**Background**

Tractors, implements and industrial hydraulic machines share hoses that are swapped daily, outdoors, by people in oily gloves. They need a 1 inch quick disconnect coupler, female half, that stays on its hose and takes the male plugs already in the field.

**Goals**

- Couple and part without tools, with a hand pull of at most 40 N.
- Shut itself when parted.
- When coupling, seal against the plug before either valve opens.
- Not release by hand at working pressure.
- Pass 189 l/min of mineral oil with at most 2.5 bar lost over the coupled pair.
- Let the seal against the plug be renewed with the coupler still on its hose.

**Constraints**

- Relief valves are set at 200 bar. Hold this coupled and parted; burst at no less than four times as much.
- Plug to ISO 7241 series A, size 25:
  - nose 34.21 to 34.34 mm, sealing length at least 16.3 mm, end chamfer up to 3 mm;
  - collar up to 36.6 mm;
  - locking groove with a 45° flank, 43.0 mm over 4.763 mm gauge balls, whose near side is 22.8 to 23 mm from the nose face;
  - shoulder at least 34 mm from that face;
  - valve tip at least 7.8 mm across, up to 8.5 mm proud.
- Hose end: G1 female thread. The fitting seals on the coupler's end face. Fitters carry a 41 mm spanner.
- At most 110 mm long, 65 mm across and 0.85 kg.
- Whatever the hand moves must survive a 400 N yank either way.
- Oil up to 100 °C, air down to -25 °C, with mud and rain.
- 50,000 a year.
- The maker is a general hydraulic fittings shop with machining, forging, presswork, welding and assembly. Its suppliers offer castings, powder metal, rubber, plastics, springs, heat treatment, plating and catalogue parts.

# The design

**What 200 bar does to the joint**

The plug seals in a bore of about 34.4 mm, so pressure pushes it out with 20 N/mm² × π/4 × 34.4² = 18.6 kN. No hand-sized spring can hold that. The lock must carry it through solid metal, and the spring should only move the lock. When parted, the valve takes 20 × π/4 × 26.5² = 11 kN on its seat. Burst is four times both figures.

Length is tight too. The socket needs 36.5 mm and the port, with its thread run-out, 22.6 mm. Of the 110 mm allowed, 51 mm remains for the valve.

**Twelve balls under a sliding sleeve**

The plug's groove suits balls, held in by a sleeve. I use twelve hardened 6.5 mm balls, each taking 1.55 kN along the axis and, through the 45° flank, about as much radially.

Six balls would double the load on each contact. Sixteen would leave too little steel between the holes: about 125 mm², or 595 MPa at burst, far past the yield of C45. Twelve leave 263 mm², which is 71 MPa at work and 283 MPa at burst.

The groove sets the sleeve's locking land. A 4.763 mm gauge ball has its centre at radius 19.12 mm. A 6.5 mm ball on the same flank, at the same place along the axis, sits 1.23 mm further out. Its outside is then at radius 23.6 mm, so the land is 47.2 mm in diameter.

Pulled back 7.5 mm, the sleeve puts its 52.1 mm recess and 30° ramp over the balls. They can open to a circle of 37.5 mm, which clears the 36.6 mm collar. On release the ramp drives them in again.

Each ball hole is 6.7 mm and narrows to 6.1 mm near the bore, so no ball falls in when the plug is out.

**Sealing before the valves open**

The O-ring should meet the plug as early as possible. The shortest plug seals over 16.3 mm, so the seal bore starts there and the groove only 0.3 mm behind. A PTFE back-up ring takes the mouth side, where the pressure would extrude the rubber. The O-ring's centre lies 13.3 mm from the locked plug's face. Its 2.5 mm cord is squeezed to 2.0 mm on a 34.3 mm nose, or 20%.

The socket's valve tip must therefore be short. If it stood 8.5 mm proud like the plug's, the tips would meet 17 mm before home, well before the seal. Mine stands 4.3 mm ahead of the plug's face, so the longest plug tip meets it 12.8 mm before home.

**A wide, shallow seat for a short lift**

A short tip means a short lift: 5 mm, where the poppet's shoulder stops on its guide. With a 25.4 mm throat and a 45° seat the gap would be about 255 mm². A seat at 75° to the axis gives π × 24.2 × 4.83 = 367 mm², and 189 l/min passes at 8.6 m/s. The chamber is opened to 36 mm around the 28.7 mm head, leaving 371 mm² there.

A rubber bead seals at low pressure. It stands 0.4 mm proud and is squeezed about 15% before the steel cone lands inside it and takes the load. The seat's root has a 1.5 mm radius, because the shut poppet bends the seat there at every pulse.

**One body, loaded through the port**

A body screwed together from two halves would make the valve easy to fit. It would also add a joint that must seal and carry 20 × π/4 × 36² = 20.4 kN. I keep one piece and pass the valve in through the port. The 28.7 mm head clears a 29 mm ledge, and a three-legged guide follows, held by a DIN 472 circlip.

The body is C45, turned from bar in two chuckings, with milled flats and ball holes drilled in an indexing jig, then zinc plated. The mouth, seal bore and seal groove are cut in one chucking so that they run true to each other.

An integral 53.9 mm collar backs the sleeve spring and closes the sleeve's skirt. It costs a thick bar and much swarf. Leaving the barrel at that diameter up to the hexagon would add 656 mm² × 44 mm × 7.85 g/cm³ = 0.23 kg and break the mass limit, so it is turned down to 45.5 mm. The hexagon's corners are left at the same diameter.

**The other pieces**

- **Sleeve:** C45, turned from tube. The knurl is rolled while the steel is soft. Ramp and land are induction hardened against the balls, the land is ground, and the piece is zinc plated and baked.
- **Poppet:** free-cutting steel 11SMnPb30, turned in one chucking so that cone and stem run true, then plated. The NBR seal is vulcanised into its dovetail.
- **Guide:** sintered steel. Its outline is constant along the axis with two levels, which suits pressing at this volume.
- **Springs and stop ring:** coiled wire. The sleeve spring gives about 0.68 N/mm; pressed in by 31.8 to 39.3 mm it pushes with 22 to 27 N. The poppet spring gives 31 to 50 N.
- **Bought:** balls, O-ring, back-up ring and circlip.

**Putting it together**

1. Mould the seal onto the poppet.
2. Through the port, fit poppet, spring, guide and circlip.
3. Through the mouth, fit O-ring and back-up ring.
4. Load the balls from outside, held in grease.
5. Slide on the sleeve spring and the sleeve. Hold the sleeve back, snap the stop ring into its groove and let go.

**Check against the brief**

- **200 bar:** to be tested for fatigue. Static estimates are 71 MPa between the ball holes, 91 MPa hoop stress where the spanner flats overlap the thread's run-out (20 × 33.6 / (2 × 3.7)), as much under the mid-barrel groove (20 × 36 / (2 × 3.95)), and 246 MPa bearing on the seat. The bending at the seat's root must still be worked out.
- **Burst at 800 bar:** to be tested. The seat contact would yield and bed in. At 4 × 91 = 364 MPa the thinnest walls would yield too, but stay below C45's tensile strength of about 580 MPa.
- **Hand pull, 40 N:** the spring takes 27 N at the end of the stroke. Friction comes on top, to be tested. Whether the limit also covers the push on the plug, up to 50 N from the poppet spring, must be asked of the buyer.
- **No release under pressure:** to be tested. At a friction of 0.1 the land alone resists with about 1.9 kN.
- **Shuts when parted:** met; the spring holds the poppet shut with 31 N.
- **Seal before valves:** missed for the extreme plug. With both the longest tip and the longest nose chamfer, a valve opens an estimated 0.9 mm early. A still shorter tip would choke the flow. Before release, the O-ring and back-up ring must give way to one moulded seal that touches the nose about 2 mm nearer the mouth, double the estimate because the chamfer's angle is a guess. It must be proved on the extreme plug, at 200 bar and in renewal on the hose. The model still has the O-ring and back-up ring.
- **2.5 bar at 189 l/min:** to be tested. I estimate about 2 bar. The gap narrows to some 265 mm² if the flow holds the plug's valve on its deepest stop. Its loss then rises (367/265)² = 1.9 times; this case must be worked out and, if it fails, the throat widened.
- **Seal renewal:** not shown yet. The open mouth gives access, but the moulded seal must still be tried.
- **400 N yank:** met. Rearward, the sleeve's land meets a 60 mm² step at 7 MPa. Forward, its ramp presses the stop ring into its groove with 400 / tan 30° = 693 N, only 5 N per mm of wire.
- **Plug:** the bores suit its nose and collar, but the shortest shank is at risk. The mouth stands 36 mm ahead of the locked plug's face, so a shoulder at 34 mm lies 2 mm inside it. The 30° lead takes only a shoulder that tapers as gently; a square one would stop the plug before the balls lock. Before release, the body's mouth must be cut back 2.5 mm, which still leaves about 1.5 mm ahead of the stop ring's groove. It must be proved with the shortest shank and the 400 N yank. The model still has the longer mouth.
- **G1 and spanner:** the port is met by an 18 mm deep thread. The general tolerance lets the 41 mm flats reach 41.3 mm, too wide for some spanners; before release they need a minus tolerance.
- **Size and mass:** met, at 98.5 mm long, 58 mm across and 755 g.
- **-25 to 100 °C, outdoors:** close to the limits of common NBR; sealing at both ends, corrosion of the zinc and mud under the sleeve to be tested.
- **50,000 a year:** the processes suit it; line capacity to be tested.

Four more weaknesses stay open. The unhardened ball holes bed in by some hundredths of a millimetre; if the fatigue test shows more, they must be hardened. The oil between the valves spills at each parting. The sleeve must be pulled to couple as well as to part. Its skirt is only 0.95 mm thick at the rear groove, so a hard knock can dent it; that groove must become shallower. The buyer must still be asked about the spilt oil and the pull to couple.

design.py (build123d, millimetres) builds the pieces and their assembly, and ends with product, the parts list, where each made piece names the folder of its shop programs. Its other words: bodies: what moves as one, the first standing still; joins: how the copies of a body hold; joints: a tree, each at 0 in the pose drawn; after: joints that move first; holds_by: the pair that keeps a setting, or hand, or load; flexible: thin and springy; stops: copies that meet at the end of a range; springs: their two ends; order: each copy with the way it comes from, and how far; show: about six seconds of the product at work; stands: false if it is held, hung or bolted down; mounted: what a wall, door or bench holds; part_of: the larger machine; yearly: how many are made in a year; spec: the ratings, loads, sizes and flows of such a product; aside: pushed off its place meanwhile; tools: tool points with their payload; tolerances: datums, sizes and fits that matter, by piece.

FILE: design.py
"""Hydraulic quick coupler, female half: ISO 7241 series A, size 25, with a G1 port."""
import math

from build123d import *


# Names that end in _Z are measured along the axis from the mouth; _D is a diameter, _R a radius.
EDGE, ROOT_R, LEAD_ANGLE = 0.3, 0.5, 30  # broken edges, loaded inside corners, lead-in cones

# Body, outside
LENGTH, BARREL_D, NOSE_CHAMFER = 98.5, 45.5, 0.8
PILOT_D, PILOT_Z = 47, 7.2  # guides the sleeve's land
STEP_D = 48  # ends the sleeve's stroke and centres its spring
COLLAR_D, COLLAR_Z, COLLAR_END_Z = 53.9, 34.4, 36.4  # backs the sleeve spring
MARK_R, MARK_DEPTH, MARK_Z = 1.5, 0.8, (58.4, 81.3)  # round grooves: mid-barrel, and at the start of the hexagon
HEX_AF, HEX_Z, HEX_CHAMFER_ANGLE = 41, 80.3, 60

# Socket for the ISO 7241-A size 25 plug: collar 36.6, nose 34.3
MOUTH_D, SEAL_BORE_D = 36.7, 34.4
MOUTH_LEAD = 2.2  # takes the shoulder behind the shortest standard shank, 34, only if it tapers; a square one needs a shorter mouth
BALLS, BALL_Z = 12, 10.7
BALL_D = 6.5  # held to the largest size that seats in a groove cut for the standard's gauge ball of 4.763
PLUG_FACE_Z = BALL_Z + 25.3  # of a locked plug
SEAL_BORE_Z, FLOOR_Z = PLUG_FACE_Z - 16.3, PLUG_FACE_Z + 0.5  # the standard's shortest sealing nose is 16.3
BALL_HOLE_D, DRILL_POINT = 6.7, 118
BALL_LIP_D, BALL_LIP_R = 6.1, 18.85  # the hole's narrow end keeps the ball out of the bore
GLAND_D, GLAND_Z, GLAND_W = 38.3, SEAL_BORE_Z + 0.3, 4.2  # squeezes the O-ring 20% on the plug's nose
ORING_ID, ORING_CORD = 34, 2.5
BACKUP_ID, BACKUP_W, SCARF_ANGLE, SCARF_GAP = 34.3, 1.2, 30, 0.3  # back-up ring and its slanted cut

# Valve room
THROAT_D, SEAT_Z, SEAT_ANGLE = 25.4, FLOOR_Z + 4.5, 75  # a wide, shallow seat passes the rated flow at a short lift
CHAMBER_D, CHAMBER_END_Z, CHAMBER_ANGLE = 36, 59.5, 30
SEAT_ROOT_R = 1.5  # the shut poppet bends the seat about this corner at each pulse of pressure
LEDGE_D, GUIDE_BORE_D, LEDGE_Z = 29, 30, 66.6
CLIP_Z, CLIP_T, CLIP_GROOVE_D, CLIP_GROOVE_W = 72, 1.2, 31.4, 1.3  # DIN 472 30 x 1.2
CLIP_BAND, CLIP_LUG, CLIP_HOLE_D, CLIP_GAP = 3, 4.8, 2, 5.5

# Port: G1 to ISO 228-1, a parallel thread; the fitting's sealing ring bears on the flat end face
PORT_D, PORT_CORE_D, PORT_PITCH, PORT_DEPTH = 33.25, 30.5, 2.309, 18
RELIEF_D, RELIEF_W, PORT_CHAMFER_D = 33.6, 4.6, 33.6

# Sleeve
SLEEVE_D, SLEEVE_L, SLEEVE_CHAMFER = 58, 35.8, 0.7
BAND_D, BAND_Z = 56.6, (11.3, 23.2)  # smooth band between the knurls
KNURL_TEETH, KNURL_DEPTH = 84, 0.5  # rolled diamond knurl at 45 degrees
RIM_D, RIM_GROOVE_D, RIM_GROOVE_R, RIM_GROOVE_Z = 57.4, 56.2, 2, 32.4
RECESS_D = 52.1  # lets the balls out
RAMP_Z, RAMP_ANGLE = 2.7, 30  # shallow enough to drive dry balls in without wedging them
LAND_D, LAND_END_Z = 47.2, 13.2  # locks the balls on a circle of 34.2
SPRING_BORE_D, STROKE = 54.3, 7.5  # the bore leaves the spring room to swell

# Stop ring
RING_WIRE, RING_R = 2.5, 23
RING_GAP_ANGLE, RING_GROOVE_R = 14, 1.5  # the ramp presses the ring down into its groove

# Poppet and its bonded seal
TIP_D, TIP_BLEND_R = 8.5, 5  # ISO 7241-A valve tip
TIP_Z = PLUG_FACE_Z - 4.3  # short, so that a usual plug's nose seals in the O-ring before the tips push
LIFT = 5  # stops the tip 0.7 behind the plug's face, as the standard does the plug's
CONE_D, HEAD_D, HEAD_END_Z, HEAD_CHAMFER = 26.5, 28.7, 46, 1  # the steel cone bears on the seat inside the rubber
SEAL_ID, SEAL_END_Z = 25.3, 43.5  # a dovetail keys the rubber
BEAD_D, BEAD_PROUD, BEAD_R = 27.3, 0.4, 0.3
SHANK_END_Z, STEM_D, STEM_END_Z, STEM_CHAMFER = 51.5, 5.9, 68, 0.8

# Valve guide
HUB_D, HUB_BORE_D = 11, 6
GUIDE_D, LEGS, LEG_ANGLE, LEG_T, LEG_FILLET = 29.9, 3, 30, 5, 1.5

# Springs
SLEEVE_SPRING = {"wire": 2.1, "outer": 52.9, "active_coils": 2, "free_length": 53}  # 22 to 27 N, ends ground
POPPET_SPRING = {"wire": 1.5, "outer": 14.6, "active_coils": 6, "free_length": 29}  # 31 to 50 N, ends ground


def run(d1, d2, angle=45):
    """Length of a cone between two diameters, at this angle to the axis."""
    return abs(d1 - d2) / 2 / math.tan(math.radians(angle))


def seat(d, proud=0):
    """The point of the valve seat at this diameter, or one that stands so far proud of it."""
    return d, SEAT_Z + (d - THROAT_D) / 2 / math.tan(math.radians(SEAT_ANGLE)) - proud


def on_ramp(radius, ball):
    """Where the centre of a ball or wire lies along the sleeve when it touches the ramp."""
    return RAMP_Z + run(RECESS_D, 2 * radius, RAMP_ANGLE) - ball / 2 / math.sin(math.radians(RAMP_ANGLE))


# Sizes that follow from these
AXIS_HEIGHT = SLEEVE_D / 2
KNURL_PITCH = math.pi * SLEEVE_D / KNURL_TEETH
STEP_Z = LAND_END_Z + STROKE
RAMP_END_Z, RING_Z = on_ramp(LAND_D / 2, 0), on_ramp(RING_R, RING_WIRE)
BALL_SHOULDER_R = BALL_LIP_R + run(BALL_HOLE_D, BALL_LIP_D, DRILL_POINT / 2)
BALL_IN_R = BALL_LIP_R + math.sqrt(BALL_D**2 - BALL_LIP_D**2) / 2
BALL_LIFT = (on_ramp(BALL_IN_R, BALL_D) + STROKE - BALL_Z) * math.tan(math.radians(RAMP_ANGLE))
ORING_Z = GLAND_Z + (BACKUP_W + GLAND_W) / 2
HUB_Z, LEG_Z = SHANK_END_Z + LIFT, CLIP_Z - LEG_T
THREAD_END_Z = LENGTH - PORT_DEPTH
PORT_END_Z = THREAD_END_Z - RELIEF_W

# Turned outlines from the mouth to the port: (diameter, z), or (diameter, z, radius of that corner)
NOSE = [
    (BARREL_D - 2 * NOSE_CHAMFER, 0), (BARREL_D, NOSE_CHAMFER),
    (BARREL_D, PILOT_Z), (PILOT_D, PILOT_Z + run(BARREL_D, PILOT_D, LEAD_ANGLE)),
    (PILOT_D, STEP_Z), (STEP_D, STEP_Z), (STEP_D, COLLAR_Z),
    (COLLAR_D - 2 * EDGE, COLLAR_Z), (COLLAR_D, COLLAR_Z + EDGE)]
BARREL = [
    (COLLAR_D, COLLAR_END_Z - EDGE), (COLLAR_D - 2 * EDGE, COLLAR_END_Z), (BARREL_D, COLLAR_END_Z, ROOT_R),
    (BARREL_D, LENGTH - run(BARREL_D, HEX_AF - 2 * EDGE, HEX_CHAMFER_ANGLE)), (HEX_AF - 2 * EDGE, LENGTH)]
SOCKET = [
    (MOUTH_D + 2 * MOUTH_LEAD * math.tan(math.radians(LEAD_ANGLE)), 0), (MOUTH_D, MOUTH_LEAD),
    (MOUTH_D, SEAL_BORE_Z - run(MOUTH_D, SEAL_BORE_D, LEAD_ANGLE)), (SEAL_BORE_D, SEAL_BORE_Z), (SEAL_BORE_D, FLOOR_Z, ROOT_R)]
THROAT = [(THROAT_D, FLOOR_Z), seat(THROAT_D)]
CHAMBER = [
    (*seat(CHAMBER_D), SEAT_ROOT_R), (CHAMBER_D, CHAMBER_END_Z), (LEDGE_D, CHAMBER_END_Z + run(CHAMBER_D, LEDGE_D, CHAMBER_ANGLE))]
GUIDE_SEAT = [
    (LEDGE_D, LEDGE_Z), (GUIDE_BORE_D, LEDGE_Z),
    (GUIDE_BORE_D, PORT_END_Z - run(GUIDE_BORE_D, PORT_CORE_D)), (PORT_CORE_D, PORT_END_Z)]
PORT = [
    (RELIEF_D, PORT_END_Z), (RELIEF_D, THREAD_END_Z), (PORT_D, THREAD_END_Z),
    (PORT_D, LENGTH - run(PORT_D, PORT_CHAMFER_D)), (PORT_CHAMFER_D, LENGTH)]
GRIP = [
    (SLEEVE_D - 2 * SLEEVE_CHAMFER, 0), (SLEEVE_D, SLEEVE_CHAMFER),
    (SLEEVE_D, BAND_Z[0] - run(SLEEVE_D, BAND_D)), (BAND_D, BAND_Z[0]),
    (BAND_D, BAND_Z[1]), (SLEEVE_D, BAND_Z[1] + run(SLEEVE_D, BAND_D)),
    (SLEEVE_D, RIM_GROOVE_Z - EDGE), (RIM_D, RIM_GROOVE_Z), (RIM_D, SLEEVE_L - EDGE), (RIM_D - 2 * EDGE, SLEEVE_L)]
RECESS = [(RECESS_D + 2 * EDGE, 0), (RECESS_D, EDGE), (RECESS_D, RAMP_Z)]
LAND = [(LAND_D, RAMP_END_Z), (LAND_D, LAND_END_Z)]
SPRING_ROOM = [(SPRING_BORE_D, LAND_END_Z, ROOT_R), (SPRING_BORE_D, SLEEVE_L - EDGE), (SPRING_BORE_D + 2 * EDGE, SLEEVE_L)]
POPPET_CONE = [(TIP_D - 2 * EDGE, TIP_Z), (TIP_D, TIP_Z + EDGE), (*seat(TIP_D), TIP_BLEND_R), seat(CONE_D)]
DOVETAIL = [(SEAL_ID, SEAL_END_Z, EDGE), (HEAD_D, SEAL_END_Z)]
POPPET_BACK = [
    (HEAD_D, HEAD_END_Z - HEAD_CHAMFER), (HEAD_D - 2 * HEAD_CHAMFER, HEAD_END_Z), (HUB_D, HEAD_END_Z),
    (HUB_D, SHANK_END_Z - EDGE), (HUB_D - 2 * EDGE, SHANK_END_Z), (STEM_D, SHANK_END_Z)]
POPPET_STEM = [(STEM_D, STEM_END_Z - STEM_CHAMFER), (STEM_D - 2 * STEM_CHAMFER, STEM_END_Z), (0, STEM_END_Z)]


def section(outline):
    """The half section inside a closed outline."""
    with BuildSketch(mode=Mode.PRIVATE) as half:
        Polygon(*[(d / 2, z) for d, z, *_ in outline], align=None)
        for d, z, radius in (corner for corner in outline if len(corner) == 3):
            fillet(half.vertices().sort_by_distance((d / 2, z))[0], radius)
    return half.sketch


def turned(outline):
    with BuildPart(mode=Mode.PRIVATE) as part:
        with BuildSketch(Plane.XZ):
            add(section(outline))
        revolve(axis=Axis.Z)
    return part.part


def tube(outer, inner, length):
    return turned([(inner, 0), (outer, 0), (outer, length), (inner, length)])


def make_body():
    ball_hole = turned([(0, THROAT_D / 2), (BALL_LIP_D, THROAT_D / 2), (BALL_LIP_D, BALL_LIP_R),
                        (BALL_HOLE_D, BALL_SHOULDER_R), (BALL_HOLE_D, STEP_D / 2), (0, STEP_D / 2)])
    with BuildPart() as body:
        with BuildSketch(Plane.XZ):
            add(section(NOSE + BARREL + (SOCKET + THROAT + CHAMBER + GUIDE_SEAT + PORT)[::-1]))
            with Locations(*[(BARREL_D / 2 - MARK_DEPTH + MARK_R, z) for z in MARK_Z]):
                Circle(MARK_R, mode=Mode.SUBTRACT)
            with Locations((RING_R - RING_WIRE / 2 + RING_GROOVE_R, RING_Z)):
                Circle(RING_GROOVE_R, mode=Mode.SUBTRACT)
            for d, z, width in (GLAND_D, GLAND_Z, GLAND_W), (CLIP_GROOVE_D, CLIP_Z, CLIP_GROOVE_W):
                with Locations((0, z)):
                    Rectangle(d / 2, width, align=Align.MIN, mode=Mode.SUBTRACT)
        revolve(axis=Axis.Z)
        with BuildSketch(Plane.XY.offset(HEX_Z)):
            Circle(BARREL_D)
            RegularPolygon(HEX_AF / 2, 6, major_radius=False, rotation=30, mode=Mode.SUBTRACT)
        extrude(amount=LENGTH - HEX_Z, mode=Mode.SUBTRACT)
        with Locations((0, 0, BALL_Z)), PolarLocations(0, BALLS):
            add(ball_hole, rotation=(0, 90, 0), mode=Mode.SUBTRACT)
    return body.part


def make_sleeve():
    """One tooth's width of the sleeve, with its column of crossed knurl grooves, repeated all round."""
    tooth, root = 360 / KNURL_TEETH, SLEEVE_D / 2 - KNURL_DEPTH
    with BuildPart() as groove:
        with BuildSketch():
            Polygon((root, 0), (root + 1, -1), (root + 1, 1), align=None)
        extrude(amount=1.5 * KNURL_PITCH, both=True)
    with BuildPart() as sector:
        with BuildSketch(Plane.XZ.rotated((0, 0, -tooth / 2))):
            add(section(GRIP + (RECESS + LAND + SPRING_ROOM)[::-1]))
            with Locations((RIM_GROOVE_D / 2 + RIM_GROOVE_R, RIM_GROOVE_Z)):
                Circle(RIM_GROOVE_R, mode=Mode.SUBTRACT)
        revolve(axis=Axis.Z, revolution_arc=tooth)
        with Locations(*[(0, 0, n * KNURL_PITCH) for n in range(math.ceil(RIM_GROOVE_Z / KNURL_PITCH))]):
            for hand in 45, -45:
                add(groove.part, rotation=(hand, 0, 0), mode=Mode.SUBTRACT)
    return sector.part.fuse(*[Rot(Z=n * tooth) * sector.part for n in range(1, KNURL_TEETH)], glue=True)


def make_poppet():
    return turned([(0, TIP_Z)] + POPPET_CONE + DOVETAIL + POPPET_BACK + POPPET_STEM)


def make_poppet_seal():
    """A solid ring, vulcanised into the poppet's dovetail. Drawn as moulded: the seat squeezes it 15%, until metal meets metal."""
    return turned([seat(CONE_D)] + DOVETAIL + [(*seat(HEAD_D, BEAD_PROUD), BEAD_R), seat(BEAD_D, BEAD_PROUD)])


def make_valve_guide():
    """Its legs are wider at their tips than the circlip's gap."""
    flare = GUIDE_D * math.tan(math.radians(LEG_ANGLE / 2))
    with BuildPart() as guide:
        with BuildSketch(Plane.XY.offset(LEG_Z)) as star:
            with PolarLocations(0, LEGS, start_angle=90):
                Polygon((0, 0), (GUIDE_D, -flare), (GUIDE_D, flare), align=None)
            Circle(GUIDE_D / 2, mode=Mode.INTERSECT)
            Circle(HUB_D / 2)
            fillet(star.vertices().sort_by_distance((0, 0))[:2 * LEGS], LEG_FILLET)
        extrude(amount=LEG_T)
        with BuildSketch(Plane.XY.offset(HUB_Z)):
            Circle(HUB_D / 2)
        extrude(amount=LEG_Z - HUB_Z)
        with Locations((0, 0, CLIP_Z)):
            Hole(HUB_BORE_D / 2)
    return guide.part


def make_stop_ring():
    with BuildPart() as ring:
        Torus(RING_R, RING_WIRE / 2, major_angle=360 - RING_GAP_ANGLE)
    return ring.part


def make_sleeve_spring():
    return tube(SLEEVE_SPRING["outer"], SLEEVE_SPRING["outer"] - 2 * SLEEVE_SPRING["wire"], COLLAR_Z - LAND_END_Z)


def make_poppet_spring():
    return tube(POPPET_SPRING["outer"], POPPET_SPRING["outer"] - 2 * POPPET_SPRING["wire"], LEG_Z - HEAD_END_Z)


def make_backup_ring():
    with BuildPart() as ring:
        add(tube(GLAND_D, BACKUP_ID, BACKUP_W))
        with Locations(Location((GLAND_D / 2, 0, BACKUP_W / 2), (SCARF_ANGLE, 0, 0))):
            Box(GLAND_D / 2, GLAND_D / 2, SCARF_GAP, mode=Mode.SUBTRACT)
    return ring.part


def make_oring():
    with BuildPart() as ring:
        Torus((ORING_ID + ORING_CORD) / 2, ORING_CORD / 2)
    return ring.part


def make_ball():
    with BuildPart() as ball:
        Sphere(BALL_D / 2)
    return ball.part


def make_circlip():
    outer = CLIP_GROOVE_D / 2
    reach, across = outer - CLIP_LUG + CLIP_HOLE_D, CLIP_GAP / 2 + CLIP_HOLE_D  # of the plier holes
    turn = math.asin(across / reach)
    with BuildPart() as ring:
        with BuildSketch() as flat:
            Circle(outer + CLIP_BAND)
            with Locations((0, -0.2 * CLIP_BAND)):
                Circle(outer - 0.8 * CLIP_BAND, mode=Mode.SUBTRACT)
            with Locations(Rot(Z=math.degrees(turn))), Locations((-CLIP_GAP / 4, -outer)):
                Rectangle(2 * CLIP_HOLE_D + CLIP_GAP / 2, 2 * CLIP_LUG)
            mirror(about=Plane.YZ)
            Circle(outer, mode=Mode.INTERSECT)
            Rectangle(CLIP_GAP, 2 * outer, align=(Align.CENTER, Align.MAX), mode=Mode.SUBTRACT)
            fillet(flat.vertices(), 0.2 * CLIP_BAND)
            with Locations(*[(side * across, -reach * math.cos(turn)) for side in (-1, 1)]):
                Circle(CLIP_HOLE_D / 2, mode=Mode.SUBTRACT)
        extrude(amount=CLIP_T)
    return ring.part


def point(z):
    """The coupler lies along +x, with its mouth at x = 0."""
    return [z, 0, AXIS_HEIGHT]


def at(d, z):
    """A point of a piece's turned outline."""
    return [d / 2, 0, z]


def on_axis(z=0):
    return Location(point(z), (0, 90, 0))


# Each ball's number, its way outward and its place
BALL_WAYS = {n + 1: [0, math.cos(2 * math.pi * n / BALLS), math.sin(2 * math.pi * n / BALLS)] for n in range(BALLS)}
BALL_PLACES = {n: Vector(point(BALL_Z)) + Vector(way) * BALL_IN_R for n, way in BALL_WAYS.items()}

if __name__ == "__main__":
    ball = make_ball()
    assembly = Compound(children=[
        on_axis() * make_body(),  # Body-1
        on_axis() * make_sleeve(),  # Sleeve-1
        on_axis(LAND_END_Z) * make_sleeve_spring(),  # Sleeve spring-1
        on_axis(RING_Z) * Rot(Z=90) * make_stop_ring(),  # Stop ring-1
        *[Location(place) * ball for place in BALL_PLACES.values()],  # Ball
        on_axis(GLAND_Z) * make_backup_ring(),  # Back-up ring-1
        on_axis(ORING_Z) * make_oring(),  # O-ring-1
        on_axis() * make_poppet(),  # Poppet-1
        on_axis() * make_poppet_seal(),  # Poppet seal-1
        on_axis(HEAD_END_Z) * make_poppet_spring(),  # Poppet spring-1
        on_axis() * make_valve_guide(),  # Valve guide-1
        on_axis(CLIP_Z) * make_circlip(),  # Circlip-1
    ])

FRONT, REAR, WORKING_BAR, GENERAL = [-1, 0, 0], [1, 0, 0], 200, "ISO 2768-mK"
PLUG_PULL = WORKING_BAR / 10 * math.pi / 4 * SEAL_BORE_D**2
BALLS_OUT = {f"ball {n}": (MOUTH_D + BALL_D) / 2 - BALL_IN_R for n in BALL_WAYS}
BALLS_IN = {f"ball {n}": 0 for n in BALL_WAYS}

product = {
    "name": "Hydraulic quick coupler, female, ISO 7241-A size 25",
    "yearly": 50000,
    "pieces": {
        "Body": {"folder": "body", "material": "steel C45", "finish": "zinc steel"},
        "Sleeve": {"folder": "sleeve", "material": "steel C45", "finish": "zinc steel"},
        "Sleeve spring": {"folder": "sleeve_spring", "material": "stainless spring steel 301", "finish": "stainless steel"},
        "Stop ring": {"folder": "stop_ring", "material": "stainless spring steel 301", "finish": "stainless steel", "flexible": True},
        "Poppet": {"folder": "poppet", "material": "free-cutting steel 11SMnPb30", "finish": "zinc steel"},
        "Poppet seal": {"folder": "poppet_seal", "material": "rubber NBR", "finish": "black rubber"},
        "Poppet spring": {"folder": "poppet_spring", "material": "spring steel", "finish": "steel"},
        "Valve guide": {"folder": "valve_guide", "material": "sintered steel", "finish": "steel"},
        "Ball": {"bought": f"BALL {BALL_D}"},
        "O-ring": {"bought": f"ORING {ORING_ID}x{ORING_CORD}", "material": "rubber NBR", "finish": "black rubber"},
        "Back-up ring": {"bought": f"PTFE back-up ring {BACKUP_ID} x {GLAND_D} x {BACKUP_W}, scarf cut", "material": "PTFE",
                         "finish": "white plastic", "grams": 0.7, "flexible": True},
        "Circlip": {"bought": "bore circlip DIN 472 30 x 1.2, groove 31.4 x 1.3", "material": "spring steel",
                    "finish": "blackened spring steel", "grams": 2, "flexible": True}},
    "bodies": {"body": ["Body-1"], "sleeve": ["Sleeve-1"], "poppet": ["Poppet-1", "Poppet seal-1"],
               **{f"ball {n}": [f"Ball-{n}"] for n in BALL_WAYS}},
    "joins": [["Poppet seal-1", "Poppet-1", "overmould"], ["Stop ring-1", "Body-1", "snap"]],
    "joints": [
        {"name": "sleeve", "type": "turn-slide", "on": "body", "moves": "sleeve", "at": point(BALL_Z), "axis": REAR, "range": [0, STROKE]},
        {"name": "poppet", "type": "turn-slide", "on": "body", "moves": "poppet", "at": point(HUB_Z), "axis": REAR, "range": [0, LIFT]},
        # The balls also roll, and have 0.4 of play under the sleeve at rest
        *[{"name": f"ball {n}", "type": "slide", "on": "body", "moves": f"ball {n}", "at": list(BALL_PLACES[n]), "axis": way,
           "range": [0, BALL_LIFT], "after": {"sleeve.slide": STROKE}, "holds_by": "load"} for n, way in BALL_WAYS.items()]],
    "stops": [
        {"joint": "sleeve.slide", "at": 0, "between": ["Sleeve-1", "Stop ring-1"]},
        {"joint": "sleeve.slide", "at": STROKE, "between": ["Sleeve-1", "Body-1"]},
        {"joint": "poppet.slide", "at": 0, "between": ["Poppet-1", "Body-1"]},
        {"joint": "poppet.slide", "at": LIFT, "between": ["Poppet-1", "Valve guide-1"]},
        *[{"joint": f"ball {n}", "at": end, "between": [f"Ball-{n}", stop]}
          for n in BALL_WAYS for end, stop in ((0, "Body-1"), (BALL_LIFT, "Sleeve-1"))]],
    "springs": [
        {"copy": "Sleeve spring-1", "from": ["sleeve", point(LAND_END_Z)], "to": ["body", point(COLLAR_Z)]},
        {"copy": "Poppet spring-1", "from": ["poppet", point(HEAD_END_Z)], "to": ["body", point(LEG_Z)]}],

    "order": [
        {"put": ["Body-1"]},
        {"group": "valve", "steps": [{"put": ["Poppet-1"]}, {"put": ["Poppet seal-1"], "from": FRONT, "travel": 20}]},
        {"put": ["@valve"], "from": REAR, "travel": 75},
        {"put": ["Poppet spring-1"], "from": REAR, "travel": 60},
        {"put": ["Valve guide-1"], "from": REAR, "travel": 45},
        {"put": ["Circlip-1"], "from": REAR, "travel": 30},
        {"put": ["O-ring-1"], "from": FRONT, "travel": 30},
        {"put": ["Back-up ring-1"], "from": FRONT, "travel": 30},
        *[{"put": [f"Ball-{n}"], "from": way, "travel": 15} for n, way in BALL_WAYS.items()],
        {"put": ["Sleeve spring-1"], "from": FRONT, "travel": 40},
        {"put": ["Sleeve-1"], "from": FRONT, "travel": 40},
        {"put": ["Stop ring-1"], "from": FRONT, "travel": 10, "aside": {"Sleeve-1": [STROKE, 0, 0]}}],

    "show": [
        {"move": {"sleeve.slide": STROKE}, "seconds": 0.8},
        {"move": {**BALLS_OUT, "poppet.slide": LIFT / 2}, "seconds": 0.7},
        {"move": {**BALLS_IN, "poppet.slide": LIFT}, "seconds": 0.7},
        {"move": {"sleeve.slide": 0}, "seconds": 0.8},
        {"move": {"sleeve.slide": STROKE}, "seconds": 0.8},
        {"move": {**BALLS_OUT, "poppet.slide": LIFT / 2}, "seconds": 0.7},
        {"move": {**BALLS_IN, "poppet.slide": 0}, "seconds": 0.7},
        {"move": {"sleeve.slide": 0}, "seconds": 0.8}],
    "tolerances": {  # sizes hold after plating
        "Body": {"general": GENERAL, "datums": [at(BARREL_D - 4, 0), at(SEAL_BORE_D, PLUG_FACE_Z - 5)], "features": [
            {"at": at(SEAL_BORE_D, PLUG_FACE_Z - 5), "size": "H8", "ra": 0.8},
            {"at": at(MOUTH_D, RING_Z), "size": "H9", "position": 0.05},
            {"at": at(GLAND_D, ORING_Z), "size": "H9", "ra": 1.6},
            {"at": at(MOUTH_D, GLAND_Z), "place": 0.05},
            {"at": at(BARREL_D, MOUTH_LEAD), "size": "h9"},  # the stop ring's groove is 1 +-0.05 deep from here
            {"at": at(PILOT_D, STEP_Z - 2), "size": "h9", "position": 0.05},
            {"at": at(STEP_D, STEP_Z + 2), "size": "h9"},
            {"at": at((PILOT_D + STEP_D) / 2, STEP_Z), "place": 0.1},
            {"at": at(COLLAR_D, COLLAR_Z + 1), "size": "h10", "position": 0.1},
            {"at": at(THROAT_D, SEAT_Z - 2), "size": "H10", "position": 0.05, "ra": 0.8},  # and the seat, cut in the same pass
            {"at": at(HEX_AF - 3, LENGTH), "place": 0.2, "ra": 1.6},
            {"at": at(LEDGE_D, LEDGE_Z - 0.5), "size": "H10"},
            {"at": at(GUIDE_BORE_D, LEG_Z + 2), "size": "H9", "position": 0.05},
            {"at": at(CLIP_GROOVE_D, CLIP_Z + 0.5), "size": "H12"},
            *[{"at": at(CLIP_GROOVE_D - 0.5, z), "place": 0.04} for z in (CLIP_Z, CLIP_Z + CLIP_GROOVE_W)],
            *[{"at": [radius * x, radius * y, BALL_Z], "d": d, "size": "H12", "position": 0.1} for _, x, y in BALL_WAYS.values()
              for d, radius in ((BALL_HOLE_D, BALL_IN_R), (BALL_LIP_D, BALL_LIP_R - 0.2))]]},
        "Sleeve": {"general": GENERAL, "datums": [at(RECESS_D + 2, 0), at(LAND_D, BALL_Z)], "features": [
            {"at": at(LAND_D, BALL_Z), "size": "H8", "ra": 0.8},
            {"at": at(RECESS_D, 1), "size": "H10"},
            {"at": at(LAND_D + 2, LAND_END_Z), "place": 0.1},
            {"at": at(SPRING_BORE_D, COLLAR_Z), "size": "H10", "position": 0.1}]},
        "Poppet": {"general": GENERAL, "datums": [at(0, TIP_Z), at(STEM_D, HUB_Z)], "features": [
            {"at": at(STEM_D, HUB_Z), "size": "h9", "ra": 1.6},
            {"at": at(HEAD_D, SEAL_END_Z + 1), "size": "h10", "position": 0.05, "ra": 0.8}]},  # and the cone, cut in the same pass
        "Valve guide": {"general": GENERAL, "datums": [at(HUB_D - 2, CLIP_Z), at(HUB_BORE_D, LEG_Z)], "features": [
            {"at": at(HUB_BORE_D, LEG_Z), "size": "H11"},
            {"at": [0, GUIDE_D / 2, LEG_Z + 2], "size": "h11", "position": 0.1}]}},
    "stands": False,
    "mounted": ["Body-1"],
    "part_of": "hydraulic hose line",
    "spec": {
        "size": [LENGTH, SLEEVE_D, SLEEVE_D],
        "grams": 755,
        "mates": [["Body-1", "G1"], ["Body-1", "ISO 7241-A 25 socket"]],
        "swap": {"pull": REAR, "grip": "Sleeve-1", "release": "sleeve", "tools": False},
        "flows": [{"of": "hydraulic oil", "bar": WORKING_BAR, "lpm": 189, "in": point(LENGTH - 3), "out": point(3),
                   "open": {"poppet.slide": LIFT}, "shut": {"poppet.slide": 0}, "bore": 17}],
        "loads": [{"in": "Body-1", "bar": WORKING_BAR}, {"joint": "sleeve.slide", "newtons": 400},
                  *[{"on": f"Ball-{n}", "newtons": PLUG_PULL / BALLS, "way": FRONT} for n in BALL_WAYS]],
        "celsius": [-25, 100],
        "use": "vehicle, outdoor"},
}
